**Hand-over after customer visit: tabletop table tennis ball launcher robot**

The customer is a sports brand that sells only online, to families and club players who practise alone. They want 20,000 a year. Shipping damage and "it jammed" are their two main reasons for returns.

**Play**
- Stands on one end of a standard table (2,740 × 1,525 mm, net 152.5 mm) and serves to the other end.
- Takes 40 mm and 40+ balls, 39.5 to 40.6 mm across, 2.7 g. Holds at least 100.
- Ball rate adjustable from 45 a minute or slower to at least 60.
- Ball speed from 5 m/s for beginners to 15 m/s. Topspin, backspin, sidespin to either side, or none.
- Spreads balls by itself over at least 1.1 m of the far end line.
- Height of shot set by hand, from 15° down to 25° up. Balls leave at least 180 mm above the table.
- Speed, spin and rate can be changed from the player's end.

**Limits**
- In use: 600 long, 320 wide, 400 mm high. Mass up to 4 kg.
- Carton up to 450 × 400 × 350 mm; must survive 0.8 m drops.
- The buyer puts it together without tools, and can free a stuck ball at home with a screwdriver.
- Runs on the brand's stock adaptor: 12 V, 36 W, 5.5 × 2.1 mm plug, centre positive.
- An hour's play without a break in a dusty hall at 30 °C. A knock from a hand while it aims must not break it.

**Money**
Shop price is about $150, so it may cost $48 leaving the factory, adaptor and carton included.

**Maker**
A mid-size sports and household goods firm with its own assembly hall. Its regular suppliers cover castings, extrusions, rubber, plastics, sheet, wire and machined metal, electronics and packaging.

---

## What the table asks for

- **Store.** 100 balls of 33.5 cm³ at 55 % packing need 6.1 litres.
- **Spread.** With the base at the table's edge, the swing axis is 2,405 mm from the far line. 1.1 m there means 13° each way.
- **Energy.** A 2.7 g ball at 15 m/s carries 0.3 J. At one a second that is 0.3 W, so the supply is spent on keeping the thrower at speed.
- **Current.** The adaptor gives 3 A for everything.

## Where the balls wait, and how they are thrown

| Question | Choice | Alternative | Why it loses |
|---|---|---|---|
| Store | Low bowl; a rotor pushes the queue up a column | Pan above head height, fed by gravity | Fits under 400 mm, but a few balls' weight, 0.026 N each, is all that pushes one up a raised barrel. That is too little to pass a spring that keeps balls from entering early |
| Thrower | Two wheels, separate speeds | One wheel and a pad | Ties spin to speed; no ball without spin |
| | | Three wheels | 2.4 A + 1 A = 3.4 A, over the adaptor's 3 A |
| Swing | Crank and link | Reversing motor with end switches | Adds sensors and logic; a crank's throw sets the angle |
| Control | Cable, four dials | Radio | A second supply and two radio boards, against a $48 target |

The bowl is 280 mm across and 187 mm high. It holds about 7.5 litres, or some 120 balls. The column lifts the balls from 74 to 243 mm above the table.

## Feeding without pinching a ball

A four-pocket acetal rotor at 10 to 17.5 rpm gives 40 to 70 balls a minute. A fixed deflector reaches under it and turns each ball into the outlet. Its top is 3 mm above a ball's middle, so no ball climbs it. A clear guide roofs the outlet, so a second ball cannot be caught there. Two wire fingers on the rotor break bridges in the pile.

About ten balls stand between rotor and wheels. The worm gearmotor is rated 0.5 N m, which at the 52 mm pitch radius is 9.6 N on the queue. I estimate peaks of 0.2 N m at a friction of 0.3 and 0.45 N m at 0.4. Both need testing.

The column passage is about 44 mm, with bends of 47 mm radius.

## Two wheels, one squeeze

The wheels are 52 mm across on axes 90 mm apart. The gap is 38 mm, so a 40 mm ball is squeezed by 2 mm. At 11,500 rpm the rim runs at π × 0.052 × 11,500/60 = 31 m/s. Each wheel then stores about 3.6 J (5 × 10⁻⁶ kg m² at 1,204 rad/s), twelve times what a 15 m/s ball takes.

Each wheel sits directly on its motor's shaft and uses that motor's bearings, which saves a shaft, a coupling and two bearings. A steel leaf, 0.12 mm thick, holds the leading ball back until the next one pushes it through. Without it, a ball would roll into the wheels by itself when the head points down.

The head is two identical shells, the second turned half round the barrel. One tool makes both, and the motors balance each other about the roll axis.

## Aiming: one motor, two hand settings

**Swing.** A 5 mm crank rocks a 20 mm arm about 15° each way. Accelerating the head takes about 0.008 N m (0.003 kg m² × 2.6 rad/s²). With bearing friction I allow 0.03 N m at the yoke, about a quarter of that at the crank; the gearmotor is rated 0.06 N m. The arm drives the yoke through a sprung V ridge. It starts to ride up at 24 N × 4 mm × tan(45° + 14°) = 0.16 N m. At the crest the spring presses with about 40 N, which makes 0.27 N m, or 0.07 N m at the crank. The gearmotor's peak is 0.22 N m, so a knock does not overload the gears.

**Tilt.** The head weighs about 0.3 kg, 60 mm ahead of the pivot: 0.18 N m. A brass knob clamps the yoke's cheek on both faces, 11 mm off the pivot. 0.3 N m on its M4 thread gives 375 N, and 375 × 2 × 0.16 × 11 mm holds 1.3 N m.

**Roll.** The head turns 90° each way on a squeezed O-ring that slips at about 0.5 N m. A key stops it before the leads wind up.

## Standing firm, shipping flat

The head overhangs the front. On the base's own feet, 96 mm ahead of the bowl's axis, the righting moment would be only about 1.4 times the tipping moment. A 4 mm steel plate carries a foot out to 170 mm and raises that to about six. It also ties the column's foot to the base.

The plate's studs slide 10 mm into keyholes, the column takes two thumb screws, and the bowl locks with a 10° turn.

## Pieces and how they are made

At 20,000 a year, moulds and press tools pay for themselves.

| Pieces | Material | Process | What it asks of the shape |
|---|---|---|---|
| Base, column, head, muzzle ring, caps, controller shells | ABS | Injection moulding | Main walls 1.7 to 3 mm, draft, seams across the pull |
| Bowl | PP, which gives rather than cracks in a drop | Injection moulding | Straight pull from the rim |
| Rotor, deflector, crank, sweep arm; link | Acetal; PA6 | Injection moulding | Cored, even walls |
| Yoke, tilt sleeve, feeder guide | PC, for knocks | Injection moulding | Slides for the ball's way in yoke and sleeve |
| Wheel hub; tyre | PP; TPE | Moulded over the bush; over the hub | Crowned rim keys the tyre |
| Mounting plate; cover, motor plate, bracket; clamp plate | DC01; galvanised steel; stainless 304 | Stamping | Flat blanks, simple bends |
| Pivot screws, plate studs | C10C steel | Cold heading, rolled threads | Stepped round shapes |
| Wheel bushes, tilt knob | Brass | Turning | From bar |
| Stirrers; arm spring; ball spring | Stainless 301; spring steel; stainless 301 | Wire bending; coiling; stamping | Round bends |
| Two boards | FR4 | Etched, soldered | Flat |

Motors, sockets, plugs, potentiometers, dial knobs, inserts, strain reliefs and the adaptor are bought.

## Current and cables

Feed 0.3 A, swing 0.1 A and wheels 1.0 A each make 2.4 A. The board limits the feed motor to 0.36 A and each wheel to 1.2 A. With the swing at its running 0.1 A, the sum is then at most 2.86 A. The swing has no limit yet: at its peak torque it draws about 0.1 × 0.22/0.06 = 0.37 A, which makes 3.13 A. All four motors run open loop, without sensors.

A five-core cable runs 2,990 mm from controller to base. A four-core lead goes on to a junction board in the column's foot. The wheel leads loop outside the head, with slack for tilt and roll, and each has a strain relief at the wall.

## Building it, and freeing a stuck ball

1. Screw the feed drive under the well. Add deflector, upper base, rotor and guide, then wire and close the base.
2. Lay swing drive, yoke and junction board into the left column shell and close it with the right one.
3. Close the head's shells round the sleeve, fit the muzzle ring and hang the head in the yoke.
4. Solder the wheel motors' leads and fit the motor caps.

For a ball stuck in the feeder, the user empties the bowl, turns it off its seat and takes out two screws; the guide lifts away. For one stuck in the column, the user pulls its plug, undoes the two thumb screws and lifts the column off; ten screws then open its shells. For one stuck in the head, four screws free the muzzle ring and two more part the shells.

## Verdict against the brief

- **Balls of 39.5 to 40.6 mm:** met in the feeder, column and barrel, 41.4 mm at the narrowest. To be tested in the yoke with the head fully raised, where I expect only about 0.5 mm to spare.
- **100 balls:** met, about 120 by volume.
- **45 to 60 a minute:** met by the rotor's speed, 40 to 70, if tests bear out the torque estimates; missed with very sticky balls and the head fully raised, where the feeder may stall.
- **5 to 15 m/s, to the far end:** to be tested. The slow end should be near 3.7 m/s. The tyres slip on the ball at full speed; I expect 15 to 20 m/s.
- **Spins:** met, by wheel speeds and roll.
- **1.1 m spread:** met, 1.27 m.
- **15° down, 25° up:** met, 20° and 30°.
- **180 mm launch height:** met, 209 mm with the head fully down.
- **Control from the player's end:** met for speed, rate, topspin and backspin; missed for sidespin, which needs the head turned by hand. The buyer must say before release whether that will do; if not, the roll needs its own gearmotor, a fifth dial and more cores in the cables, and may turn only while the feeder rests, which takes the last of the 3 A. The model below has no roll gearmotor, fifth dial or added cores. Laid over the net, the cable has less than 0.1 m to spare.
- **Size in use:** met, about 510 × 280 × 350 mm with the head at its worst angles.
- **4 kg:** met, 3.5 kg.
- **Carton:** met. Bowl on base and column with head stand side by side, with the plate upright along them: about 400 × 304 × 306 mm, with controller, cable and adaptor in the bowl. That leaves 22 mm a side at the tightest for board and cushions.
- **0.8 m drops:** to be tested.
- **No tools:** met, with keyholes, thumb screws, a bayonet and plugs.
- **Freeing a ball:** met, two screws at the feeder, ten at the column, six at the head.
- **12 V, 36 W:** met running, 2.4 A; missed at 3.13 A if the swing starts while the others are at their limits. The control board must limit it to 0.1 A too. The socket fits the 5.5 × 2.1 mm plug; the board's layout must put +12 V on the centre pin.
- **An hour at 30 °C:** to be tested. Each wheel draws air along its motor. Nothing is sealed against dust.
- **Knocks:** to be tested. Swing, tilt and roll all slip.
- **$48:** not costed; pieces, assembly, adaptor and carton must be added up before release. One tool for both head shells, wheels on motor shafts, the cable and the absence of sensors serve it.

**Trade-offs I accept.** The feeder has no clutch and no reverse; the current limit holds a jam to 0.62 N m. That is over the rated 0.5 N m, so the supplier must confirm that the gears bear it.

**What I do not accept.** With very sticky balls and the head fully raised, the feeder may need over 1 N m and would stall. It needs a stronger gearmotor, geared for the 17.5 rpm it uses instead of 30, its torque set by tests with such balls. The current limits leave it 3 − 2.86 = 0.14 A on top of its 0.36 A, which at 30 rpm would lift its peak of 0.62 N m only to 0.62 × 0.5/0.36 = 0.86 N m.

A finger can reach a tyre about 26 mm inside the muzzle, and a warning there is not enough. The head must keep a child's hand off the running tyres; a longer muzzle alone will not, as a small hand fits in where a 40.6 mm ball comes out. This need is missed. What has to be worked out is a way to stop both wheels before a hand reaches them: how it is told from a ball, how the wheels are braked, and how long the muzzle must be for that.

The model below has neither change yet, and must not be released without both.

design.py (build123d, millimetres) builds the pieces and their assembly, and ends with product, the parts list, where each made piece names the folder of its shop programs. Its other words: bodies: what moves as one, the first standing still; joins: how the copies of a body hold; joints: a tree, each at 0 in the pose drawn; loose: taken away before the rest moves; stops: copies that meet at the end of a range; loops: pins that close a linkage; order: each copy with the way it comes from, and how far; show: about six seconds of the product at work; comes_out: pulls right out; prop: only held or worked on; bends: pressed aside as the other moves; carries: the load of its use; yearly: how many are made in a year; spec: the ratings, loads, sizes and flows of such a product; turn: leaves its place by turning; drives: what moves each axis; tools: tool points with their payload; harnesses: wires and cables with their ends, holds and runs, cut to length. Part 1 of 3:

FILE: design.py
"""HP-07 table tennis ball launcher: bowl, feeder base, ball column, sweeping two-wheel head and wired controller."""

import functools
import math

from build123d import *


# Mouldings and their screws
DRAFT, RIB_DRAFT = 1, 0.6
WALL, THIN_WALL, RIB = 2.5, 2, 1.4
PILOT, CLEAR, PUNCHED, HEAD_BORE, BOSS_D = 2.3, 3.2, 3.4, 6.2, 6.4  # for 2.9 tapping screws
PC_PILOT = 2.6  # for a 2.9 tapping screw in polycarbonate
SMALL_PILOT, SMALL_CLEAR, SMALL_HEAD_BORE = 1.7, 2.4, 4.7  # for 2.2 tapping screws
INSERT_HOLE = 5  # for slim M4 heat-set inserts, which are drawn without their knurl
BALL_D, TRACK, BORE = 40, 43, 42  # the ITTF ball, its passage in the column, the bore before the wheels

# Mounting plate
PAD, PLATE_T, PLATE_BEND_R = 1, 4, 3
PLATE_CORNER = (86, 62, 12)  # x, y, radius
PLATE_SHOULDER = (20, -139, 4)
TAB_HALF, TAB_REAR, TAB_FRONT, TAB_H, TAB_TOP, TAB_R = 13.5, -146, -178, 23, 12, 4
STUD_X, STUD_Y, STUD_D, STUD_SLIDE, KEYHOLE_D, KEYHOLE_W, TAB_PLAY = 62, 42, 5, 10, 11, 5.8, 0.7
PLATE_PADS = [(-46, 52), (46, 52), (0, -170)]
BASE_PADS = [(-72, -96), (72, -96)]

# Base
BASE_Z, DECK_Z, BASE_WALL, BASE_EDGE_R = PAD + PLATE_T, 67, 3, 4.5
BASE_R, BASE_CENTRE_Y, BASE_FRONT, BASE_CORNER_X, BASE_CORNER_R = 96, 8, -115, 72, 18
COVER_T, COVER_PLAY = 2, 0.4
COVER_SCREWS = [(30, 76), (-30, 76), (-48, -82), (48, -82)]
COLLAR_R, COLLAR_TOP, COLLAR_DRAFT, COLLAR_EDGE_R = 90, 114, 2, 5
NOSE_TOP, NOSE_HALF, NOSE_FRONT, NOSE_CORNER_R = 101, 43, -113.5, 5
TONGUE_T, TONGUE_HALF, TONGUE_REAR = 3, 36, -92
THUMB_X, THUMB_Y = 30, -102
POST_R, POST_TOP, POST_ANGLES = 81, 88, (0, 90, 150, 215)
CONTROL_SOCKET_Y, CONTROL_SOCKET_Z = -30, 24
COLUMN_SOCKET_X, COLUMN_SOCKET_Z = -62, 48
SOCKET_HOLE = 12.4  # GX12

# Feeder
FLOOR_Z, WELL_R, WELL_TOP, PITCH_R = 53, 74, 95.5, 52
OUTLET_R, OUTLET_Y, OUTLET_HALF = 45, -92, 22
POCKETS, ROTOR_R, ROTOR_LOW, ROTOR_TOP, CONE_R, CONE_H = 4, 68, 77.5, 89, 27, 8
ROTOR_HUB_D, ROTOR_PEAK_D, LOBE_R, LOBE_SPREAD = 17.5, 11, 13, 6.5
COUPLING_Z, COUPLING_D, COUPLING_L, COUPLING_AF, COUPLING_HEX, COUPLING_SCREW_Z, FLOOR_HOLE = 44, 11, 18, 12, 6, 5, 15
STIRRER_R, STIRRER_Z, STIRRER_ANGLES = 19, 96, (45, 225)
STIRRER_WIRE, STIRRER_BEND_R, STIRRER_TAIL, STIRRER_FOOT, STIRRER_L = 1.5, 2.3, 4, 5, 60
DEFLECTOR_H, DEFLECTOR_HEEL, DEFLECTOR_SCREWS = 23, (-25, -49, 5), [(-4, -32), (-17.5, -50)]
GUIDE_FROM, GUIDE_TO, GUIDE_IN, GUIDE_OUT, HOOD_H = -131, -9, 28, 73.5, 15
GUIDE_LUGS, GUIDE_SCREW_R, GUIDE_LUG_W, RAIL_PITCH = (-25, -115), 66, 14, 5
FEED_MOTOR_Z, MOTOR_PLATE_T = 42, 1.5
MOTOR_PLATE_W, MOTOR_PLATE_L, MOTOR_PLATE_R, MOTOR_PLATE_Y = 62, 50, 4, 8.5
MOTOR_PLATE_SCREWS = [(x, MOTOR_PLATE_Y + y) for x in (-25, 25) for y in (-19, 19)]
FEED_MOTOR_SCREWS = [(x, MOTOR_PLATE_Y + y) for x in (-9, 9) for y in (-16.5, 16.5)]
FEED_SHAFT_D, FEED_SHAFT_FLAT, FEED_SHAFT_L, FEED_BUSH_HOLE = 6, 5.5, 14, 11

# Bowl
RIM_R, RIM_Z, BOWL_WALL, SEAT_R, SEAT_Z = 140, 290, 2.2, 78.5, 103
BOWL_SIDE = [(SEAT_R, SEAT_Z, 0), (79, COLLAR_TOP, 0), (84.5, 164, 12), (133, 191, 48), (138, RIM_Z, 0)]  # radius, height, blend
BAYONETS, BAYONET_TURN, BAYONET_W, BAYONET_T = (20, 110, 200, 290), 10, 8, 2
HOOK_FROM, HOOK_TO, HOOK_H, HOOK_PIP = -7, 5, 6, 0.4

# Column
COLUMN_HALF, LEG_HALF, SOLE_HALF, CROWN_HALF = 31, 26, 17, 24
COLUMN_TOP, CROWN_Z, CHIN_Z, BEAD_Z, FOOT_Z = 311, 274, 209, 155, 42
COLUMN_REAR, COLUMN_FRONT, BROW_Y, CROWN_REAR, SOLE_FRONT, INLET_Y = -151, -209, -240, -174, -194, BASE_FRONT
AXIS_Z, INLET_Z, BEND_R = 243, 74, 47
RISER_Y = COLUMN_REAR - WALL - TRACK / 2
LOW_BEND, TOP_BEND = (RISER_Y + BEND_R, INLET_Z + BEND_R), (RISER_Y - BEND_R, AXIS_Z - BEND_R)
SLOPE_IN, SLOPE_OUT, SLOPE_TURN_Z = 59, 74, 170  # the sloped band between duct and leg, from the centre of the low bend
TRACK_END, WINDOW_HALF, WINDOW_DEPTH, BEAD_H = -219.5, 29.2, 5, 0.7
COLUMN_BOSS_D, COLUMN_SEAT = 9.4, 4
COLUMN_EARS = [(-148.3, 139), (-133.5, 104.8)]
LEG_SCREW = (-202.3, 115)
COLUMN_SCREWS = [(-177.5, 305.5), (-234.5, 297), (-210.5, 207.5), (-156.5, 235), LEG_SCREW, (-186, 33), (-120.5, 30), *COLUMN_EARS]
LEAD_D, CABLE_D = 3.8, 5
# Snap-in strain relief bushings: cord; hole and its flats; wall; head and its height; length
LEAD_BUSH, CABLE_BUSH = (LEAD_D, 8, 7.3, 1.5, 11, 4.8, 12), (CABLE_D, 10, 9, THIN_WALL, 13, 5.6, 14)
LEAD_SEATS = [(25, -188, 70), (22.3, -171, 34), (22.3, -154, 34)]  # in the left shell: depth from the seam, y, z
SWEEP_LEAD_SEAT, CABLE_SEAT = (30, -161, 260), (22.3, -136, 34)
JUNCTION_SCREW_Z = 74
BOARD_T, BOARD_R, JUNCTION_W, JUNCTION_H, JUNCTION_DROP, STANDOFF_L = 1.6, 2, 46, 38, 13, 8

# Sweep drive
SWEEP_Y, JOURNAL_D, JOURNAL_TOP, THRUST_D, SPIGOT_D, RIDGE_H = -231, 10, 275.2, 12, 5.8, 2
ARM_Z, ARM_FLOOR, ARM_TOP, LINK_Z, LINK_T = 275.5, 279, 290, 294, 3
SPRING_WIRE, SPRING_D, SPRING_COILS, SPRING_FREE, SPRING_FITTED, ARM_WASHER_T = 1, 8.4, 3, 11.5, 8.5, 0.8
SPIGOT_TOP = ARM_FLOOR + SPRING_FITTED
ARM_L, ARM_ANGLE, LINK_L, CRANK_R, LINK_PIN_D = 20, 35, 42, 5, 4.4
SWEEP_MOTOR_AT, CRANK_H = (0, -181, 284), 6.5
SWEEP_SHAFT_D, SWEEP_SHAFT_FLAT, SWEEP_MOTOR_SCREW, SWEEP_BUSH_HOLE, SWEEP_SCREW_HOLE = 3, 2.5, 4.5, 4.2, 1.8
BRACKET_T, BRACKET_W, BRACKET_BACK, BRACKET_NOSE, BRACKET_DROP, BRACKET_R = 1, 30, 20, 6, 16, 2
BRACKET_SCREW_Y, BRACKET_SCREW_Z, BRACKET_PEG_Y, BRACKET_PEG_HOLE = 10.5, -11, 3.5, 2

# Yoke and tilt sleeve
TILT_Y, TILT_UP, TILT_DOWN, ROLL = -263, 30, 20, 90
YOKE_REACH = SWEEP_Y - TILT_Y
YOKE_HALF, YOKE_NECK_HALF, YOKE_HIGH, YOKE_REAR, YOKE_FRONT, CHEEK_T = 30, 25, 28, 6.5, -23, 3
YOKE_STEP, YOKE_WAIST, YOKE_BEVEL, END_FLOAT = -12.6, -14.6, 17, 0.6
RAIL_X, RAIL_Z, RAIL_RAMP, RAIL_ENDS = 5, {-1: -20.4, 1: 21.4}, 3.5, {-1: -20.8, 1: -22.4}  # the lower and the upper pair
EAR_HALF = YOKE_HALF - CHEEK_T
PIVOT_D, TAIL_L, TAIL_R, TAIL_T, TILT_STOP_T, EAR_INSERT_L = 6, 11, 4.8, 4.8, 3, 4
SLEEVE_R, FLANGE_R, SLEEVE_L, RING_Y, SLEEVE_RAKE = 23.5, 25, 28, -24.3, 7
KEY_W, KEY_L, KEY_X, KEY_Y = 3, 6, SLEEVE_R + 0.2, 43  # DIN 6885 B
ROLL_STOP_X, ROLL_STOP_Y, ROLL_STOP_L = KEY_W / 2, -12, 10
KNOB_D, KNOB_NECK_D, KNOB_L, KNOB_GRIP, KNOB_CHAMFER = 13, 9, 11, 6, 0.8
KNOB_SIZE, KNOB_PITCH, KNOB_SHANK, KNOB_THREAD, KNOB_LEAD = 4, 0.7, 8, 5.6, 0.5
CLAMP_T, CLAMP_NOSE_R, CLAMP_HEEL_R, CLAMP_PLAY = 1, 5, 6, 0.2
SHOULDER_HEAD_H, SLOT_W, SLOT_DEPTH, RELIEF_PITCHES = 2.5, 1.2, 1.2, 1.4
# Shoulder screws: thread, pitch, its length; shoulder, its length; head
PIVOT_SCREW, PLATE_STUD = (4, 0.7, 4.8, PIVOT_D, CHEEK_T + CLAMP_T + 0.3, 9), (3, 0.5, PLATE_T, STUD_D, COVER_T + 0.4, 10)

# Head, from the middle between the wheels
HEAD_Y, WHEEL_Z, WHEEL_D, WHEEL_W, HUB_D, TYRE_CROWN = -323, 45, 52, 12, 46, 0.2
GUARD_R, GUARD_HALF, BARREL_R, BARREL_BORE_R = 31, 16, 25, 22.5
NECK_R, NECK_END = 28, 52
RING_RIBS = [(-29, 30), (-22, 30), (32, 31), (39, 31)]  # place, radius
LUG_HALF, LUG_Z, LUG_SCREW = 11, 48, (42, 37.5)
LUG_DOWEL_D, LUG_DOWEL_H, LUG_DOWEL_PLAY = 5.4, 2, 0.16
MUZZLE_Y, MUZZLE_R, MUZZLE_BORE, BEZEL_H, BLOCK_Z, MUZZLE_SCREW = -40, 29, 46, 1.2, 29.5, (-34.5, 26.3)
POD_R, POD_SEAM, POD_END, POD_WALL, POD_SCREW_Y, POD_RIB_R = 16.5, 40, 60, 1.7, 19, 3.8
CAP_RIB_L, CAP_SCREW_SEAT, CAP_LEAD_Z, CAP_LEAD_SEAT, CAP_LEAD_ANGLE = 9, 6, 12, 15.2, 45
CAP_VENTS, CAP_VENT_W, CAP_VENT_L, SEAT_VENT_R, SEAT_VENT_ARC = (-55, -37, -19, -1), 2.4, 8, 12, 50
MOTOR_SEAT, MOTOR_D, MOTOR_L, MOTOR_SCREW, MOTOR_TAG = 10, 27.7, 37.8, 8, 9
WHEEL_SHAFT_D, WHEEL_SHAFT_FLAT, WHEEL_SHAFT_L, MUZZLE_PLAY, MUZZLE_LEAD = 2.3, 2, 20, 0.25, 0.4
BUSH_D, BUSH_FOOT, BUSH_COLLAR_D, BUSH_COLLAR_Z, BUSH_TOP, BUSH_SCREW_Z, BUSH_CHAMFER = 5, -3, 10, 5, 11, 8, 0.4
BUSH_DRILL, BUSH_TAP = (2.5, 5.3), (3, 4.5)  # size and depth of the M3 hole
LEAF_AT, LEAF_ANGLE, LEAF_T, LEAF_W, LEAF_L = (6, 24.5, 27.5), 30, 0.12, 5, 15
LEAF_TAB, LEAF_DROP, LEAF_BEND_R, LEAF_ROOT_R = 2.5, 3.7, 1.2, 2
CRADLE_X, CRADLE_Y, CRADLE_Z = 4.5, 15, 20.2

# Controller and adaptor
BOX_AT, BOX_W, BOX_L, BOX_H, BOX_SPLIT = (-265, -270), 70, 135, 30, 10
BOX_SCREWS = [(x, y) for x in (-29.5, 29.5) for y in (-62, 62)]
POT_YS, POT_H, DIAL_TURN, DIAL_TICKS, DIAL_TICK_R = (42, 14, -14, -42), 10, 300, 6, 12
POT_PIN_Y, POT_PIN_PITCH, POT_PEG_X = 7.5, 2.5, 4.8
CONTROL_W, CONTROL_L, PIN_HOLE, PEG_HOLE, JACK_HOLE = 48, 129, 1.1, 2.2, 2.6
CONTROL_Z = BOX_H - THIN_WALL - POT_H
CONTROL_SCREWS = [(0, 59), (0, -59)]
JACK_X, JACK_Y, JACK_FRONT, JACK_PORT, BOX_CABLE_X = -14, 51.6, 13.7, 10.5, 14
ADAPTOR_AT, ADAPTOR_W, ADAPTOR_L, ADAPTOR_H = (-350, -275), 50, 112, 32

LOW, HIGH = (Align.CENTER, Align.CENTER, Align.MIN), (Align.CENTER, Align.CENTER, Align.MAX)
CUT = Mode.SUBTRACT


# ---------------------------------------------------------------- sketches and features


def polar(radius, angle, centre=(0, 0)):
    return centre[0] + radius * math.cos(math.radians(angle)), centre[1] + radius * math.sin(math.radians(angle))


def slope(angle):
    return math.tan(math.radians(angle))


def level(z):
    return Plane.XY.offset(z)


def side(x):
    return Plane.YZ.offset(x)


def front(y):
    """The plane at y that looks at the player."""
    return Plane.XZ.offset(-y)


def tangent_angle(a, b):
    """Direction of the outward normal of the tangent from circle a to circle b."""
    return math.degrees(math.atan2(b[1] - a[1], b[0] - a[0]) - math.acos((a[2] - b[2]) / math.dist(a[:2], b[:2])))


def belt(circles, inset=0):
    """Outline of arcs and tangents round circles (x, y, radius), anticlockwise. A negative radius is hollow."""
    circles = [(x, y, r - inset) for x, y, r in circles]
    pairs = list(zip(circles, circles[1:] + circles[:1]))
    angles = [tangent_angle(a, b) for a, b in pairs]
    with BuildSketch() as outline:
        with BuildLine():
            for k, (a, b) in enumerate(pairs):
                turn = (angles[k] - angles[k - 1]) % 360 - (360 if a[2] < 0 else 0)
                ThreePointArc(*[polar(a[2], angles[k - 1] + turn * share, a) for share in (0, 0.5, 1)])
                Line(polar(a[2], angles[k], a), polar(b[2], angles[k], b))
        make_face()
    return outline.sketch


def rounded(corners):
    """Outline through corners (x, y, radius), anticlockwise."""
    with BuildSketch() as outline:
        Polygon(*[corner[:2] for corner in corners], align=None)
        for x, y, radius in corners:
            if radius:
                fillet(outline.vertices().sort_by_distance((x, y, 0))[0], radius)
    return outline.sketch


def panel(u0, u1, v0, v1, radius=0):
    return rounded([(u0, v0, radius), (u1, v0, radius), (u1, v1, radius), (u0, v1, radius)])


def sector(inner, outer, start, end, centre=(0, 0), radius=0):
    with BuildSketch() as outline:
        with BuildLine():
            rim = CenterArc(centre, outer, start, end - start)
            hub = CenterArc(centre, inner, start, end - start)
            Line(rim @ 0, hub @ 0)
            Line(rim @ 1, hub @ 1)
        make_face()
        if radius:
            fillet(outline.vertices(), radius)
    return outline.sketch


def shrunk(outline, inset):
    with BuildSketch() as smaller:
        add(outline)
        if inset:
            offset(amount=-inset, kind=Kind.INTERSECTION)
    return smaller.sketch


def flatted(d, across):
    """Section of a D shaft, its flat toward +x."""
    with BuildSketch() as outline:
        Circle(d / 2)
        with Locations((across, 0)):
            Rectangle(d, d, mode=CUT)
    return outline.sketch


def double_d(d, across):
    """Section of a strain relief and of its hole, the flats toward y."""
    with BuildSketch() as outline:
        Circle(d / 2)
        Rectangle(2 * d, across, mode=Mode.INTERSECT)
    return outline.sketch


def drafted(outline, plane, height, angle=DRAFT, mode=Mode.ADD):
    """Extrudes an outline from a plane with draft: it narrows by angle, or widens if that is negative."""
    pull = Plane(plane.origin, z_dir=plane.z_dir * height)
    solids = []
    for face in outline.faces():
        solid = Solid.extrude(plane.location * face, plane.z_dir * height)
        walls = [f for f in solid.faces() if abs(f.normal_at().dot(pull.z_dir)) < 0.5]
        solids.append(solid.draft(walls, pull, angle) if angle else solid)
    return Compound(solids) if mode == Mode.PRIVATE else add(solids, mode=mode)


def bosses(places, plane, d, height, angle=RIB_DRAFT, mode=Mode.ADD):
    """Round bosses from a plane, d across there, with draft."""
    end = d / 2 - abs(height) * slope(angle)
    with Locations(*[plane.location * Location((u, v, 0), (0 if height > 0 else 180, 0, 0)) for u, v in places]):
        Cone(d / 2, end, abs(height), align=LOW, mode=mode) if angle else Cylinder(d / 2, abs(height), align=LOW, mode=mode)


def holes(places, plane, d, depth, angle=0):
    bosses(places, plane, d, depth, angle, CUT)


def pilots(places, plane, depth, d=PILOT):
    """Cored holes for tapping screws."""
    holes(places, plane, d, depth, RIB_DRAFT)


CENTRE = [(0, 0)]

# ---------------------------------------------------------------- base

BASE_CIRCLES = [(BASE_CORNER_X, BASE_FRONT + BASE_CORNER_R, BASE_CORNER_R), (0, BASE_CENTRE_Y, BASE_R), (-BASE_CORNER_X, BASE_FRONT + BASE_CORNER_R, BASE_CORNER_R)]
POSTS = [polar(POST_R, angle) for angle in POST_ANGLES]
GUIDE_SCREWS = [polar(GUIDE_SCREW_R, angle) for angle in GUIDE_LUGS]
THUMB_SCREWS = [(-THUMB_X, THUMB_Y), (THUMB_X, THUMB_Y)]


def on_base_wall(foot, angle, z):
    """A place on the inside of the drafted base wall, looking out along angle."""
    return Location((*foot, BASE_Z), (0, 0, angle)) * Rot(0, -DRAFT, 0) * Location((-BASE_WALL, 0, z - BASE_Z), (0, 90, 90))


LEFT_WALL_ANGLE = tangent_angle(*BASE_CIRCLES[1:])
LEFT_WALL_START = polar(BASE_R, LEFT_WALL_ANGLE, BASE_CIRCLES[1])
CONTROL_SOCKET = on_base_wall(polar(LEFT_WALL_START[1] - CONTROL_SOCKET_Y, LEFT_WALL_ANGLE + 90, LEFT_WALL_START), LEFT_WALL_ANGLE, CONTROL_SOCKET_Z)
COLUMN_SOCKET = on_base_wall((COLUMN_SOCKET_X, BASE_FRONT), -90, COLUMN_SOCKET_Z)
SOCKET_HOLES = [Plane((socket * Location((0, 0, BASE_WALL / 2))).position, z_dir=way).offset(-BASE_WALL)
                for socket, way in ((CONTROL_SOCKET, (-1, 0, 0)), (COLUMN_SOCKET, (0, -1, 0)))]


@functools.cache
def base_body(inset):
    with BuildPart() as body:
        drafted(belt(BASE_CIRCLES, inset), level(BASE_Z), DECK_Z - BASE_Z - inset)
        fillet(body.edges().group_by(Axis.Z)[-1], BASE_EDGE_R - inset)
    return body.part


def well_outline(grow, end):
    """The rotor's well and the outlet that leaves it on a tangent and bends to the front."""
    path = [(OUTLET_HALF - 4, -170, 4), (OUTLET_R, OUTLET_Y, OUTLET_HALF - OUTLET_R), (0, 0, WELL_R),
            (-24.5, -75, -4.5), (OUTLET_R, OUTLET_Y, OUTLET_R + OUTLET_HALF), (4 - OUTLET_HALF, -170, 4)]
    with BuildSketch() as outline:
        add(belt(path, -grow))
        add(panel(-50, 50, -200, end), mode=CUT)
    return outline.sketch


def ties(angles, inner, outer, width=RIB):
    """Radial ribs that tie bosses to a round wall."""
    with BuildSketch() as outline:
        for angle in angles:
            with PolarLocations((inner + outer) / 2, 1, angle):
                Rectangle(outer - inner, width)
    return outline.sketch


def roof_rails():
    """Three rails over the balls' way: round the pitch circle, along the tangent and through the outlet's bend."""
    leave = tangent_angle((OUTLET_R, OUTLET_Y, -OUTLET_R), (0, 0, PITCH_R))
    run = math.sqrt(OUTLET_R**2 + OUTLET_Y**2 - (OUTLET_R + PITCH_R) ** 2)
    with BuildSketch() as rails:
        for near in (k * RAIL_PITCH - RIB / 2 for k in (-1, 0, 1)):
            add(sector(PITCH_R + near, PITCH_R + near + RIB, leave, 0))
            add(panel(PITCH_R + near, PITCH_R + near + RIB, -run, 0), rotation=leave)
            add(sector(OUTLET_R - near - RIB, OUTLET_R - near, 180 + leave, 180, (OUTLET_R, OUTLET_Y)))
    return rails.sketch


def make_lower_base():
    under_deck, under_floor, cover_top = DECK_Z - BASE_WALL, FLOOR_Z - BASE_WALL, BASE_Z + COVER_T
    plate_top = FEED_MOTOR_Z + MOTOR_PLATE_T
    with BuildPart() as base:
        add(base_body(0))
        add(base_body(BASE_WALL), mode=CUT)
        # sunk well, with its wall standing on the deck
        drafted(well_outline(3.3, BASE_FRONT + 2), level(under_deck + 1), under_floor - under_deck - 1)
        drafted(well_outline(2.7, NOSE_FRONT), level(DECK_Z - 5), WELL_TOP - DECK_Z + 5, RIB_DRAFT)
        # posts for the upper base
        bosses(POSTS, level(POST_TOP), BOSS_D, DECK_Z - 1 - POST_TOP, -RIB_DRAFT)
        drafted(ties(POST_ANGLES, WELL_R + 1.5, POST_R - 0.5, BOSS_D - 0.8), level(POST_TOP - 1), DECK_Z - POST_TOP, -RIB_DRAFT)
        drafted(well_outline(0, BASE_FRONT - 5), level(FLOOR_Z), 50, -RIB_DRAFT, CUT)
        holes(POSTS, level(POST_TOP), CLEAR, under_deck - POST_TOP, -RIB_DRAFT)
        # pillars for the bottom cover, cored from above where the upper base hides them
        bosses(COVER_SCREWS, level(cover_top), 8.5, under_deck + 1 - cover_top, -RIB_DRAFT)
        pilots(COVER_SCREWS, level(cover_top), 10)
        holes(COVER_SCREWS, level(DECK_Z), 6, cover_top + 12 - DECK_Z, RIB_DRAFT)
        # bosses under the floor
        bosses(MOTOR_PLATE_SCREWS + DEFLECTOR_SCREWS, level(plate_top), BOSS_D, under_floor + 1 - plate_top, -DRAFT)
        pilots(MOTOR_PLATE_SCREWS, level(plate_top), 7.5)
        pilots(DEFLECTOR_SCREWS, level(FLOOR_Z), -8)
        holes(CENTRE, level(under_floor), FLOOR_HOLE, BASE_WALL, -DRAFT)
        for plane in SOCKET_HOLES:
            holes(CENTRE, plane, SOCKET_HOLE, 2 * BASE_WALL)
    return base.part


@functools.cache
def upper_body(inset):
    corner_x, corner_y = NOSE_HALF - NOSE_CORNER_R, NOSE_FRONT + NOSE_CORNER_R
    with BuildPart() as nose:
        drafted(belt([(corner_x, corner_y, NOSE_CORNER_R), (0, 0, COLLAR_R - 1), (-corner_x, corner_y, NOSE_CORNER_R)], inset),
                level(DECK_Z), NOSE_TOP - DECK_Z - inset, COLLAR_DRAFT)
        fillet(nose.edges().group_by(Axis.Z)[-1], 3 - inset)
        # recess for the column's tongue
        half = TONGUE_HALF + 0.3 + inset
        drafted(panel(-half, half, NOSE_FRONT - 5, TONGUE_REAR + 0.5 + inset), level(NOSE_TOP - TONGUE_T - inset), 10, -COLLAR_DRAFT, CUT)
    with BuildPart() as body:
        bosses(CENTRE, level(DECK_Z), 2 * (COLLAR_R - inset), COLLAR_TOP - DECK_Z - inset, COLLAR_DRAFT)
        fillet(body.edges().group_by(Axis.Z)[-1], COLLAR_EDGE_R - inset)
        add(nose.part)
    return body.part


def hook_windows():
    """Room for the bowl's lugs under the hooks, open below for the mould's core. A pip at each hook's tip keeps its lug in."""
    low, top, half = SEAT_Z - WALL - 1, SEAT_Z + BAYONET_T + 0.1, BAYONET_W / 2 + 0.1
    outline = rounded([(-half - 0.2, low, 0), (half + 3.2, low, 0), (half + 3, top, 0), (half + 0.8, top - HOOK_PIP, 0), (half, top, 0), (-half, top, 0)])
    return [drafted(outline, side(WELL_R + THIN_WALL + 0.3), -4, 0, Mode.PRIVATE).rotate(Axis.Z, angle) for angle in BAYONETS]


def make_upper_base():
    ledge, roof, recess = SEAT_Z - WALL, COLLAR_TOP - WALL + 0.5, NOSE_TOP - TONGUE_T
    with BuildPart() as upper:
        add(upper_body(0))
        add(upper_body(WALL), mode=CUT)
        # seat for the bowl's neck
        bosses(CENTRE, level(ledge), 2 * (SEAT_R + WALL), roof - ledge, -3)
        bosses(POSTS, level(POST_TOP), BOSS_D, roof - POST_TOP, -RIB_DRAFT)
        drafted(ties(POST_ANGLES, POST_R + 2, COLLAR_R - 3), level(POST_TOP + 1), roof - POST_TOP - 2, -RIB_DRAFT)
        with BuildPart():  # the guide's rails go on over the outlet
            drafted(roof_rails(), level(WELL_TOP), roof - WELL_TOP, -RIB_DRAFT)
            add(upper_body(WALL / 2), mode=Mode.INTERSECT)
            holes(CENTRE, level(ledge + 0.5), 2 * WELL_R + 0.4, -10, -3)
        holes(CENTRE, level(SEAT_Z), 2 * SEAT_R + 0.5, 12, -3)
        holes(CENTRE, level(ledge), 2 * WELL_R, WALL, -DRAFT)
        for angle in BAYONETS:  # hooks; the bowl locks clockwise, the way that the rotor stirs the balls
            drafted(sector(WELL_R + 0.1, WELL_R + 0.1 + THIN_WALL, angle + HOOK_FROM, angle + HOOK_TO), level(SEAT_Z), HOOK_H, RIB_DRAFT)
        add(hook_windows(), mode=CUT)
        pilots(POSTS, level(POST_TOP), 12.5)
        # lugs for the guide; the rotor's pockets pass them
        with BuildSketch(mode=Mode.PRIVATE) as lugs:
            for angle in GUIDE_LUGS:
                add(rounded([(GUIDE_SCREW_R - 4, -4, 3), (WELL_R + 2, -GUIDE_LUG_W / 2, 0), (WELL_R + 2, GUIDE_LUG_W / 2, 0), (GUIDE_SCREW_R - 4, 4, 3)]), rotation=angle)
        for height in (WALL, -1.5):
            drafted(lugs.sketch, level(ledge), height)
        bosses(GUIDE_SCREWS, level(ledge), BOSS_D, -5, DRAFT)
        pilots(GUIDE_SCREWS, level(SEAT_Z), -WALL - 5)
        # bosses for the inserts of the thumb screws, and the outlet
        bosses(THUMB_SCREWS, level(recess - 1), 2 * INSERT_HOLE, -8, DRAFT)
        holes(THUMB_SCREWS, level(recess), INSERT_HOLE, -7.5)
        drafted(panel(-OUTLET_HALF - 3.1, OUTLET_HALF + 3.1, NOSE_FRONT - 5, NOSE_FRONT + 5), level(DECK_Z), recess - WALL - DECK_Z, RIB_DRAFT, CUT)
    return upper.part


def bowl_section(inset):
    """Half the section of the solid bowl, its skin moved in by inset."""
    foot, rim = (SEAT_R - 0.5, 2 * SEAT_Z - COLLAR_TOP, 0), (BOWL_SIDE[-1][0] + 0.5, RIM_Z + 10, 0)
    corners = [(-20, foot[1], 0), foot, *BOWL_SIDE[1:-1], rim, (-20, rim[1], 0)]
    with BuildSketch() as section:
        add(shrunk(rounded(corners), inset))
        add(panel(0, RIM_R, SEAT_Z, RIM_Z), mode=Mode.INTERSECT)
    return section.sketch


def make_bowl():
    with BuildPart() as bowl:
        with BuildSketch(Plane.XZ):
            add(bowl_section(0))
            add(rounded([(RIM_R - 4, RIM_Z - 3, 0), (RIM_R - 0.1, RIM_Z - 2, 0.8), (RIM_R, RIM_Z, 0), (RIM_R - 4, RIM_Z, 0)]))  # lip
            add(bowl_section(BOWL_WALL), mode=CUT)
        revolve(axis=Axis.Z)
        drafted(ties(BAYONETS, WELL_R, SEAT_R - 1, BAYONET_W), level(SEAT_Z), BAYONET_T)
    return bowl.part


def make_bottom_cover():
    with BuildPart() as cover:
        with BuildSketch():
            add(belt(BASE_CIRCLES, BASE_WALL + COVER_PLAY))
            with Locations(*COVER_SCREWS):
                Circle(PUNCHED / 2, mode=CUT)
            for x in (-STUD_X, STUD_X):  # keyholes, closed toward the front, so that the mounting plate ties the column's foot to the base
                with Locations((x, STUD_Y + STUD_SLIDE)):
                    Circle(KEYHOLE_D / 2, mode=CUT)
                with Locations((x, STUD_Y + STUD_SLIDE / 2)):
                    SlotCenterToCenter(STUD_SLIDE, KEYHOLE_W, rotation=90, mode=CUT)
        extrude(amount=COVER_T)
    return cover.part


PLATE_FLAT_HALF = TAB_HALF - PLATE_T - PLATE_BEND_R
PLATE_SIDE = [(PLATE_FLAT_HALF, PLATE_SHOULDER[1], 3), PLATE_SHOULDER, PLATE_CORNER]
PLATE_SLOT = (-25, 15, 44)  # y of the centres of its two round ends, width


def make_mounting_plate():
    outer = PLATE_T + PLATE_BEND_R
    with BuildPart() as plate:
        with BuildSketch():
            add(rounded([(0, TAB_FRONT, 0), (PLATE_FLAT_HALF, TAB_FRONT, 0), *PLATE_SIDE, (0, PLATE_CORNER[1], 0)]))
            with Locations((0, sum(PLATE_SLOT[:2]) / 2)):
                SlotCenterToCenter(PLATE_SLOT[1] - PLATE_SLOT[0], PLATE_SLOT[2], rotation=90, mode=CUT)
            with Locations((STUD_X, STUD_Y)):
                Circle(PLATE_STUD[0] / 2, mode=CUT)
        extrude(amount=PLATE_T)
        # tapered tab that stands in the column's sole
        with BuildSketch(front(TAB_REAR)):
            add(sector(PLATE_BEND_R, outer, -90, 0, (PLATE_FLAT_HALF, outer)))
        extrude(amount=TAB_REAR - TAB_FRONT)
        with BuildSketch(side(TAB_HALF)):
            add(rounded([(TAB_FRONT, outer, 0), (TAB_REAR, outer, 0), (TAB_FRONT + TAB_TOP, TAB_H, TAB_R), (TAB_FRONT, TAB_H, TAB_R)]))
        extrude(amount=-PLATE_T)
        mirror(about=Plane.YZ)
    return plate.part


def shoulder_screw(size, pitch, thread, d, shoulder, head):
    """Slotted screw whose shoulder seats on z = 0."""
    top, relief = shoulder + SHOULDER_HEAD_H, RELIEF_PITCHES * pitch
    crest, root = size / 2, (size - relief) / 2
    with BuildPart() as screw:
        with BuildSketch(Plane.XZ):
            add(rounded([(0, -thread, 0), (root, -thread, 0), (crest, relief / 2 - thread, 0), (crest, -relief, 0), (root, -relief, 0), (root, 0, 0),
                         (d / 2, 0, 0), (d / 2, shoulder, 0), (head / 2, shoulder, 0.3), (head / 2, top, 0.8), (0, top, 0)]))
        revolve(axis=Axis.Z)
        with Locations((0, 0, top)):
            Box(head + 2, SLOT_W, SLOT_DEPTH, align=HIGH, mode=CUT)
    return screw.part


def make_plate_stud():
    return shoulder_screw(*PLATE_STUD)


# ---------------------------------------------------------------- feeder


def make_motor_plate():
    with BuildPart() as plate:
        with BuildSketch():
            with Locations((0, MOTOR_PLATE_Y)):
                RectangleRounded(MOTOR_PLATE_W, MOTOR_PLATE_L, MOTOR_PLATE_R)
            Circle(FEED_BUSH_HOLE / 2, mode=CUT)
            with Locations(*MOTOR_PLATE_SCREWS, *FEED_MOTOR_SCREWS):
                Circle(PUNCHED / 2, mode=CUT)
        extrude(amount=MOTOR_PLATE_T)
    return plate.part


@functools.cache
def rotor_body(inset):
    half = 180 / POCKETS
    period = [(PITCH_R, 0, -OUTLET_HALF), *[(ROTOR_R - LOBE_R, half + turn, LOBE_R) for turn in (-LOBE_SPREAD, LOBE_SPREAD)]]  # a pocket, and a lobe with round shoulders
    star = belt([(*polar(reach, 2 * half * k + angle), radius) for k in range(POCKETS) for reach, angle, radius in period], inset)
    with BuildPart() as body:
        drafted(star, level(ROTOR_LOW), ROTOR_TOP - ROTOR_LOW - inset)
        fillet(body.edges().group_by(Axis.Z)[-1], 2.5 - inset)
        with Locations((0, 0, ROTOR_TOP - inset)):
            Cone(CONE_R - inset / 4, ROTOR_PEAK_D / 2 - inset / 2, CONE_H, align=LOW)
    return body.part


STIRRERS = [polar(STIRRER_R, angle) for angle in STIRRER_ANGLES]


def make_feed_rotor():
    peak, seat = ROTOR_TOP + CONE_H, COUPLING_Z + COUPLING_L
    foot = seat - COUPLING_HEX
    with BuildPart() as rotor:
        add(rotor_body(0))
        bosses(STIRRERS, level(STIRRER_Z), BOSS_D + 0.6, ROTOR_TOP - STIRRER_Z, -DRAFT)
        add(rotor_body(THIN_WALL), mode=CUT)
        with BuildPart():  # hub, and ribs from it to the pockets
            bosses(CENTRE, level(ROTOR_LOW), ROTOR_HUB_D, peak - ROTOR_LOW, -RIB_DRAFT)
            drafted(ties(range(0, 360, 360 // POCKETS), 4.5, PITCH_R - OUTLET_HALF - 1.7), level(ROTOR_LOW + 2), peak - ROTOR_LOW, -RIB_DRAFT)
            add(rotor_body(THIN_WALL / 2), mode=Mode.INTERSECT)
        bosses(CENTRE, level(ROTOR_LOW), ROTOR_HUB_D, foot - ROTOR_LOW, RIB_DRAFT)
        with BuildSketch(mode=Mode.PRIVATE) as socket:  # for the coupling's 12 mm hexagon
            RegularPolygon(COUPLING_AF / 2 + 0.1, 6, major_radius=False)
        drafted(socket.sketch, level(seat), -COUPLING_HEX, -RIB_DRAFT, CUT)
        holes(CENTRE, level(foot), COUPLING_AF + 1.6, 1, 45)
        holes(CENTRE, level(seat), COUPLING_D, peak - WALL - seat, RIB_DRAFT)
        holes(CENTRE, level(peak), 4.5, -WALL)
        pilots(STIRRERS, level(STIRRER_Z), -8)
    return rotor.part


def make_stirrer():
    """Wire finger that breaks bridges in the pile: an eye for its screw, and a tip turned down to spare the balls."""
    r, z = STIRRER_BEND_R, STIRRER_WIRE / 2
    y, top = STIRRER_FOOT + r, z + r + STIRRER_L
    with BuildPart() as stirrer:
        with BuildLine() as path:
            Line((-r, STIRRER_TAIL, z), (-r, 0, z))
            ThreePointArc((-r, 0, z), (0, -r, z), (r, 0, z))
            Line((r, 0, z), (r, STIRRER_FOOT, z))
            TangentArc((r, STIRRER_FOOT, z), (r, y, z + r), tangent=(0, 1, 0))
            Line((r, y, z + r), (r, y, top))
            ThreePointArc((r, y, top), (r, y + r, top + r), (r, y + 2 * r, top))
            Line((r, y + 2 * r, top), (r, y + 2 * r, top - STIRRER_TAIL))
        with BuildSketch(front(STIRRER_TAIL)):
            with Locations((-r, z)):
                Circle(STIRRER_WIRE / 2)
        sweep(path=path.wire())
    return stirrer.part


def deflector_outline(inset):
    return belt([(19, -19, 3), (-9, -25, 5), DEFLECTOR_HEEL, (-20.5, -67, 3), (OUTLET_R, OUTLET_Y, -OUTLET_R - OUTLET_HALF)], inset)


def make_deflector():
    """Reaches under the rotor's lobes and peels each ball off into the outlet. It stands higher than a ball's middle, so that none climbs it."""
    with BuildPart() as deflector:
        drafted(deflector_outline(0), Plane.XY, DEFLECTOR_H, RIB_DRAFT)
        drafted(deflector_outline(2.3), level(WALL), DEFLECTOR_H, -RIB_DRAFT, CUT)
        holes(DEFLECTOR_SCREWS, Plane.XY, CLEAR, WALL)
    return deflector.part


@functools.cache
def hood_body(inset):
    with BuildPart() as hood:
        drafted(shrunk(sector(GUIDE_IN + 1, WELL_R - 2, GUIDE_FROM + 3, GUIDE_TO - 3, radius=5), inset), Plane.XY, HOOD_H + 1, 3)
        with BuildSketch(Plane.XZ):  # the top slopes to the middle and sheds the balls
            Polygon((20, 3 - inset), (WELL_R, HOOD_H - inset), (WELL_R, HOOD_H + 5), (20, HOOD_H + 5), align=None)
        revolve(axis=Axis.Z, mode=CUT)
    return hood.part


def guide_notches():
    """Where the guide's outer wall straddles the lugs of the upper base."""
    return drafted(ties(GUIDE_LUGS, GUIDE_SCREW_R, WELL_R + 2, GUIDE_LUG_W + 1), Plane.XY, SEAT_Z - WELL_TOP, 3, Mode.PRIVATE)


def make_feeder_guide():
    seat = SEAT_Z - WELL_TOP
    with BuildPart() as guide:
        drafted(sector(GUIDE_IN, GUIDE_OUT, GUIDE_FROM, GUIDE_TO, radius=4), Plane.XY, THIN_WALL)
        add(hood_body(0))
        add(hood_body(THIN_WALL), mode=CUT)
        with BuildPart():  # rails that keep the balls down, and the screws' seats
            drafted(roof_rails(), Plane.XY, HOOD_H, -RIB_DRAFT)
            bosses(GUIDE_SCREWS, level(seat), COLUMN_BOSS_D, HOOD_H, -DRAFT)
            add(hood_body(THIN_WALL / 2), mode=Mode.INTERSECT)
        add(guide_notches(), mode=CUT)
        holes(GUIDE_SCREWS, level(seat), PUNCHED, THIN_WALL)
        holes(GUIDE_SCREWS, level(seat + THIN_WALL), HEAD_BORE, HOOD_H, -DRAFT)
    return guide.part


# ---------------------------------------------------------------- column

FOOT_ANGLE = math.degrees(math.atan2(LEG_HALF - SOLE_HALF, FOOT_Z - BASE_Z))
CROWN_ANGLE = math.degrees(math.atan2(COLUMN_HALF - CROWN_HALF, COLUMN_TOP - CROWN_Z))
JUNCTION_Y = COLUMN_FRONT + WALL + STANDOFF_L
BRACKET_X = SWEEP_MOTOR_AT[0] - BRACKET_BACK - BRACKET_T
BRACKET_SCREWS, BRACKET_PEGS = ([(SWEEP_MOTOR_AT[1] + sign * y, SWEEP_MOTOR_AT[2] + BRACKET_SCREW_Z) for sign in (-1, 1)] for y in (BRACKET_SCREW_Y, BRACKET_PEG_Y))


def leg_relief(inset):
    """What is taken off the side in front of and under the ball duct."""
    low, rise, y = LEG_HALF - inset, COLUMN_HALF - LEG_HALF, LOW_BEND[0]
    wide, narrow = (rounded([(low, end, 0), (low + 2 * rise, end, 0), (low + 2 * rise, y - 2 * SLOPE_IN + SLOPE_OUT, 0), (low, y - SLOPE_OUT, 0)])
                    for end in (y - 160, TOP_BEND[0] + 1))
    with BuildPart() as relief:
        with BuildSketch(level(LOW_BEND[1])):
            add(wide)
        revolve(axis=Axis((0, *LOW_BEND), (1, 0, 0)), revolution_arc=90)
        extrude(relief.faces().sort_by(Axis.Y)[-1], amount=30)
        drafted(narrow, level(LOW_BEND[1]), SLOPE_TURN_Z - LOW_BEND[1], 0)
        with BuildSketch(level(SLOPE_TURN_Z)):
            add(narrow)
        revolve(axis=Axis((0, TOP_BEND[0], SLOPE_TURN_Z), (1, 0, 0)), revolution_arc=100)
    return relief.part


@functools.cache
def column_body(inset):
    """The solid right half of the column, its skin moved in by inset."""
    outline = rounded([(SOLE_FRONT, BASE_Z, 4), (INLET_Y, BASE_Z, 4), (INLET_Y, NOSE_TOP, 0), (COLUMN_REAR, NOSE_TOP, 23), (COLUMN_REAR, CROWN_Z - 4, 4),
                       (CROWN_REAR, COLUMN_TOP, 4), (BROW_Y, COLUMN_TOP, 4), (BROW_Y, CHIN_Z, 3.2), (COLUMN_FRONT, CHIN_Z, 18), (COLUMN_FRONT, FOOT_Z - 2, 4)])
    with BuildPart() as body:
        drafted(shrunk(outline, inset), Plane.YZ, COLUMN_HALF - inset)
        add(leg_relief(inset), mode=CUT)
        with BuildSketch(Plane.XZ):  # crown and foot taper
            add(rounded([(COLUMN_HALF - inset, CROWN_Z - 10, 0), (40, CROWN_Z - 10, 0), (40, CROWN_Z + 50, 0),
                         (COLUMN_HALF - inset - 50 * slope(CROWN_ANGLE), CROWN_Z + 50, 0), (COLUMN_HALF - inset, CROWN_Z, 8 - inset)]))
            Polygon((LEG_HALF - inset, FOOT_Z), (LEG_HALF - inset - FOOT_Z * slope(FOOT_ANGLE), 0), (40, 0), (40, FOOT_Z), align=None)
        extrude(amount=300, mode=CUT)
        if not inset:
            walls = {e for f in body.faces() if abs(f.normal_at().X) < 0.1 for e in f.edges()}
            rim = [e for f in body.faces() if f.normal_at().X > 0.3 for e in f.edges() if e in walls]
            fillet(rim, 2)
    return body.part


def track_strip(near, far):
    """A strip along the ball's path, from near to far off its middle; positive is outward in the low bend."""
    with BuildSketch() as strip:
        add(panel(LOW_BEND[0], INLET_Y, INLET_Z - far, INLET_Z - near))
        add(sector(BEND_R + near, BEND_R + far, 180, 270, LOW_BEND))
        add(panel(RISER_Y - far, RISER_Y - near, LOW_BEND[1], TOP_BEND[1]))
        add(sector(BEND_R - far, BEND_R - near, 0, 90, TOP_BEND))
        add(panel(BROW_Y, TRACK_END, CHIN_Z, COLUMN_TOP), mode=CUT)
    return strip.sketch


def column_openings():
    """Inlet, window for the yoke and slot in the sole: outline and half width."""
    return [(panel(INLET_Y - 4, INLET_Y + 1, INLET_Z - TRACK / 2 - 0.3, NOSE_TOP - TONGUE_T), TRACK / 2 + 0.5),
            (panel(BROW_Y - 1, BROW_Y + WINDOW_DEPTH, AXIS_Z - WINDOW_HALF, AXIS_Z + WINDOW_HALF), COLUMN_HALF + 1),
            (panel(TAB_FRONT - TAB_PLAY, TAB_REAR + TAB_PLAY, BASE_Z - 1, BASE_Z + 4), TAB_HALF + TAB_PLAY)]


@functools.cache
def column_half():
    """What both shells share, as the right one."""
    edge, inner = TRACK / 2 + 0.3, COLUMN_HALF - WALL
    with BuildPart() as room:
        add(column_body(WALL))
        # walls of the ball track, and the rail along its side
        drafted(track_strip(edge, edge + RIB), Plane.YZ, COLUMN_HALF, -RIB_DRAFT, CUT)
        with BuildSketch(mode=Mode.PRIVATE) as roof:
            add(sector(BEND_R + edge, BEND_R + edge + RIB, 0, 88, TOP_BEND))
            for start, end in ((0, 20), (28.5, 33)):  # ties to the rear wall and to its screw boss
                add(sector(BEND_R + edge, BEND_R + edge + 6, start, end, TOP_BEND))
        drafted(roof.sketch, Plane.YZ, COLUMN_HALF, -RIB_DRAFT, CUT)
        drafted(track_strip(-RIB / 2, RIB / 2), side(TRACK / 2 + 0.5), 10, -DRAFT, CUT)
        # ledge for the yoke's upper journal
        drafted(panel(BROW_Y, SWEEP_Y + 9, AXIS_Z + WINDOW_HALF, AXIS_Z + WINDOW_HALF + WALL), Plane.YZ, COLUMN_HALF, -RIB_DRAFT, CUT)
        # slot for the junction board
        for y in (JUNCTION_Y - 0.2 - RIB, JUNCTION_Y + BOARD_T + 0.2):
            drafted(panel(y, y + RIB, JUNCTION_SCREW_Z - 9, JUNCTION_SCREW_Z + 5), side(JUNCTION_W / 2 - 2.5), 8, -DRAFT, CUT)
        # screw bosses; the one in the leg is tied to the wall and to the track
        drafted(panel(COLUMN_FRONT, RISER_Y - edge - 0.5, LEG_SCREW[1] - 3, LEG_SCREW[1] + 3), Plane.YZ, COLUMN_HALF, -RIB_DRAFT, CUT)
        holes(COLUMN_SCREWS[:-2], Plane.YZ, COLUMN_BOSS_D, COLUMN_HALF, -RIB_DRAFT)
    with BuildPart() as bead:
        drafted(panel(BROW_Y, INLET_Y, BEAD_Z - 2.5, BEAD_Z + 2.5), Plane.YZ, COLUMN_HALF + 2)
        drafted(rounded([(0, COLUMN_FRONT - BEAD_H, 0), (LEG_HALF + BEAD_H, COLUMN_FRONT - BEAD_H + 0.4, 2.5), (LEG_HALF + BEAD_H, LOW_BEND[0] - SLOPE_OUT, 0),
                         (COLUMN_HALF + BEAD_H, LOW_BEND[0] - SLOPE_IN, 0), (COLUMN_HALF + BEAD_H, COLUMN_REAR + BEAD_H - 0.5, 2.5), (0, COLUMN_REAR + BEAD_H, 0)]),
                level(BEAD_Z - 3), 6, 0, Mode.INTERSECT)
    with BuildPart() as half:
        add(column_body(0))
        add(bead.part)
        bosses(COLUMN_EARS, Plane.YZ, COLUMN_BOSS_D + 1.2, inner - 0.5)
        add(room.part, mode=CUT)
        for outline, width in column_openings():
            drafted(outline, Plane.YZ, width, RIB_DRAFT, CUT)
        # tongue that the thumb screw clamps on the base, with a flat seat
        drafted(panel(INLET_Y - 1.5, TONGUE_REAR, NOSE_TOP - TONGUE_T, NOSE_TOP), Plane.YZ, TONGUE_HALF, RIB_DRAFT)
        drafted(panel(THUMB_Y - 5, THUMB_Y + 5, NOSE_TOP - TONGUE_T, NOSE_TOP), Plane.YZ, TONGUE_HALF, 0)
        with BuildSketch(level(NOSE_TOP)):
            with Locations((THUMB_X + 5, THUMB_Y)):
                SlotCenterToCenter(10, 4.5)
        extrude(amount=-TONGUE_T, mode=CUT)
        # half holes on the seam
        holes([(0, SWEEP_Y)], level(CHIN_Z - 2), JOURNAL_D + 0.3, ARM_Z - CHIN_Z + 2)
        holes([(0, JUNCTION_SCREW_Z)], front(COLUMN_FRONT - 1), 3.4, -WALL - 2)
    return half.part


DOWEL_SCREWS = [COLUMN_SCREWS[k] for k in (1, 3, 5)]  # these bosses nest, and line the shells up


def make_column_right():
    with BuildPart() as shell:
        add(column_half())
        bosses(DOWEL_SCREWS, Plane.YZ, 5.6, -1.3, 10)
        pilots(COLUMN_SCREWS, side(-2), 12)
        holes(COLUMN_SCREWS, side(12), 4, COLUMN_HALF, -RIB_DRAFT)
    return shell.part


BUSH_SEATS = [*[(seat, LEAD_BUSH) for seat in (SWEEP_LEAD_SEAT, *LEAD_SEATS)], (CABLE_SEAT, CABLE_BUSH)]


def make_column_left():
    with BuildPart() as shell:
        add(column_half())
        for (x, *place), (cord, hole, flats, wall, head, *lengths) in BUSH_SEATS:  # flat seats, as thin as the strain reliefs ask
            if place[1] < FOOT_Z:
                with BuildPart():
                    bosses([place], side(x - wall), head + 3.6, 6, -DRAFT)
                    add(column_body(WALL / 2), mode=Mode.INTERSECT)
                holes([place], side(x - wall), hole + 2, -2, -DRAFT)
            holes([place], side(x), head + 0.5, 6, -DRAFT)
            drafted(Location(place) * double_d(hole, flats), side(x), -wall, 0, CUT)
        mirror(about=Plane.YZ, mode=Mode.REPLACE)
        holes(DOWEL_SCREWS, Plane.YZ, 5.8, -1.5, 10)
        holes(COLUMN_SCREWS, Plane.YZ, CLEAR, -COLUMN_SEAT)
        holes(COLUMN_SCREWS, side(-COLUMN_SEAT), HEAD_BORE, -COLUMN_HALF, -RIB_DRAFT)
        bosses(BRACKET_SCREWS, side(BRACKET_X), BOSS_D, -8.5, -DRAFT)
        pilots(BRACKET_SCREWS, side(BRACKET_X), -8)
        bosses(BRACKET_PEGS, side(BRACKET_X), 2.8, -8.5, -DRAFT)  # pegs that place the bracket while it is screwed down
        bosses(BRACKET_PEGS, side(BRACKET_X), BRACKET_PEG_HOLE - 0.1, 2.5, 3)
    return shell.part


def make_junction_board():
    with BuildPart() as board:
        with BuildSketch():
            with Locations((0, JUNCTION_DROP)):
                RectangleRounded(JUNCTION_W, JUNCTION_H, BOARD_R)
            Circle(CLEAR / 2, mode=CUT)
        extrude(amount=BOARD_T)
    return board.part


# ---------------------------------------------------------------- sweep drive

ARM_PIN = polar(ARM_L, ARM_ANGLE, (0, SWEEP_Y))
PIN_SPAN = math.dist(ARM_PIN, SWEEP_MOTOR_AT[:2])
CRANK_ANGLE = math.degrees(math.atan2(ARM_PIN[1] - SWEEP_MOTOR_AT[1], ARM_PIN[0] - SWEEP_MOTOR_AT[0])
                           + math.acos((PIN_SPAN**2 + CRANK_R**2 - LINK_L**2) / (2 * PIN_SPAN * CRANK_R)))
CRANK_PIN = polar(CRANK_R, CRANK_ANGLE, SWEEP_MOTOR_AT)

LINK_ANGLE = math.degrees(math.atan2(ARM_PIN[1] - CRANK_PIN[1], ARM_PIN[0] - CRANK_PIN[0]))
LINK_PIN_H = LINK_T + 0.4


def make_sweep_bracket():
    with BuildPart() as bracket:
        with BuildSketch(Plane.XZ):
            add(rounded([(BRACKET_NOSE, 0, 0), (BRACKET_NOSE, BRACKET_T, 0), (-BRACKET_BACK - BRACKET_T, BRACKET_T, 2 * BRACKET_T),
                         (-BRACKET_BACK - BRACKET_T, -BRACKET_DROP, 0), (-BRACKET_BACK, -BRACKET_DROP, 0), (-BRACKET_BACK, 0, BRACKET_T)]))
        extrude(amount=BRACKET_W / 2, both=True)
        fillet(bracket.edges().filter_by(lambda e: abs(e.length - BRACKET_T) < 0.01), BRACKET_R)
        holes(CENTRE, Plane.XY, SWEEP_BUSH_HOLE, BRACKET_T)
        holes([(0, -SWEEP_MOTOR_SCREW), (0, SWEEP_MOTOR_SCREW)], Plane.XY, SWEEP_SCREW_HOLE, BRACKET_T)
        for y, d in ((BRACKET_SCREW_Y, CLEAR), (BRACKET_PEG_Y, BRACKET_PEG_HOLE)):
            holes([(-y, BRACKET_SCREW_Z), (y, BRACKET_SCREW_Z)], side(-BRACKET_BACK), d, -BRACKET_T)
    return bracket.part


def make_crank():
    """The shaft's flat drives it and the flat's end carries it; the boss in the column's crown keeps it from lifting off."""
    with BuildPart() as crank:
        drafted(belt([(0, 0, 3.8), (CRANK_R, 0, 3)]), Plane.XY, -CRANK_H)
        bosses([(CRANK_R, 0)], Plane.XY, LINK_PIN_D, LINK_PIN_H)
        chamfer(crank.edges().group_by(Axis.Z)[-1], 0.3)
        pilots([(CRANK_R, 0)], level(LINK_PIN_H), -8.5, SMALL_PILOT)
        drafted(flatted(SWEEP_SHAFT_D - 0.1, SWEEP_SHAFT_FLAT - 0.1), Plane.XY, -CRANK_H, 0, CUT)
        holes(CENTRE, level(-CRANK_H), SWEEP_SHAFT_D + 0.6, 0.9, 45)
    return crank.part


def make_link():
    with BuildPart() as link:
        drafted(belt([(0, 0, 4), (LINK_L, 0, 4)]), Plane.XY, LINK_T)
        holes([(0, 0), (LINK_L, 0)], Plane.XY, LINK_PIN_D + 0.25, LINK_T)
    return link.part


def ridge(foot):
    """Section of the V ridge by which the sweep arm drives the yoke."""
    return rounded([(-RIDGE_H, foot, 0), (RIDGE_H, foot, 0), (0, foot + RIDGE_H, 0.4)])


def make_sweep_arm():
    """A spring in its cup holds it on the yoke's ridge. If the head is pushed aside, it rides up at 0.16 N m and spares the gears."""
    pin, foot, rise = polar(ARM_L, ARM_ANGLE), ARM_Z - ARM_TOP, LINK_Z - ARM_TOP
    with BuildPart() as arm:
        drafted(belt([(0, 0, 5.5), (*pin, 4)]), Plane.XY, -LINK_T)
        bosses(CENTRE, Plane.XY, THRUST_D, foot)
        bosses([pin], Plane.XY, BOSS_D, rise, DRAFT)
        bosses([pin], level(rise), LINK_PIN_D, LINK_PIN_H)
        chamfer(arm.edges().group_by(Axis.Z)[-1], 0.3)
        pilots([pin], level(rise + LINK_PIN_H), -LINK_PIN_H - rise - 1, SMALL_PILOT)
        holes(CENTRE, Plane.XY, SPRING_D + 1, ARM_FLOOR - ARM_TOP, RIB_DRAFT)
        holes(CENTRE, Plane.XY, SPIGOT_D + 0.25, foot)
        drafted(ridge(JOURNAL_TOP - ARM_TOP), side(-THRUST_D), 2 * THRUST_D, 0, CUT)
    return arm.part


def make_arm_spring():
    with BuildPart() as spring:
        bosses(CENTRE, Plane.XY, SPRING_D, SPRING_FITTED, 0)
        holes(CENTRE, Plane.XY, SPRING_D - 2 * SPRING_WIRE, SPRING_FITTED)
    return spring.part


# ---------------------------------------------------------------- yoke and tilt sleeve

YOKE_PLAY = 0.3  # between the left cheek and the sleeve
TILT_STOPS = (TAIL_R + TAIL_L * math.sin(math.radians(TILT_DOWN)), -TAIL_R - TAIL_L * math.sin(math.radians(TILT_UP)))


def yoke_plan(neck, cheek, step, left=0, flare=0):
    """Seen from above: the neck that swings in the column's window, and the cheeks in front of it."""
    return rounded([(neck + flare, YOKE_REAR + 1, 0), (-neck - flare, YOKE_REAR + 1, 0), (-neck, step, 0), (-cheek - left, step - 1.2, 0),
                    (-cheek - left, -90, 0), (cheek, -90, 0), (cheek, step - 1.2, 0), (neck, step, 0)])


@functools.cache
def yoke_passage():
    """The ball's way through the yoke, between the two pairs of tilt stops. Ramped rails bring the ball to the middle of the sleeve's mouth."""
    waist, back, half = front(YOKE_WAIST), YOKE_WAIST - YOKE_REAR - 1, EAR_HALF - TAIL_T
    with BuildPart() as passage:
        for length in (70, back):
            drafted(panel(-40, 40, WALL + 0.5 - YOKE_HIGH, YOKE_HIGH - WALL - 0.5), waist, length, -RIB_DRAFT)
        drafted(yoke_plan(half, EAR_HALF, YOKE_WAIST, YOKE_PLAY, 0.8), level(-40), 80, 0, Mode.INTERSECT)
        for sign, end in RAIL_ENDS.items():
            for x in (-RAIL_X, RAIL_X):
                for length in (YOKE_WAIST - end, back):
                    drafted(panel(x - 1, x + 1, *sorted((RAIL_Z[sign], sign * 30))), waist, length, RIB_DRAFT, CUT)
            for z in (TILT_STOPS[0], TILT_STOPS[1] - TILT_STOP_T):
                drafted(panel(*sorted((sign * (half + 0.5), sign * 32)), z, z + TILT_STOP_T), waist, YOKE_WAIST - YOKE_FRONT + 2, 0, CUT)
        drafted(panel(-2 * RAIL_X, 2 * RAIL_X, RAIL_Z[-1], RAIL_Z[1]), waist, back, -RAIL_RAMP)
    return passage.part
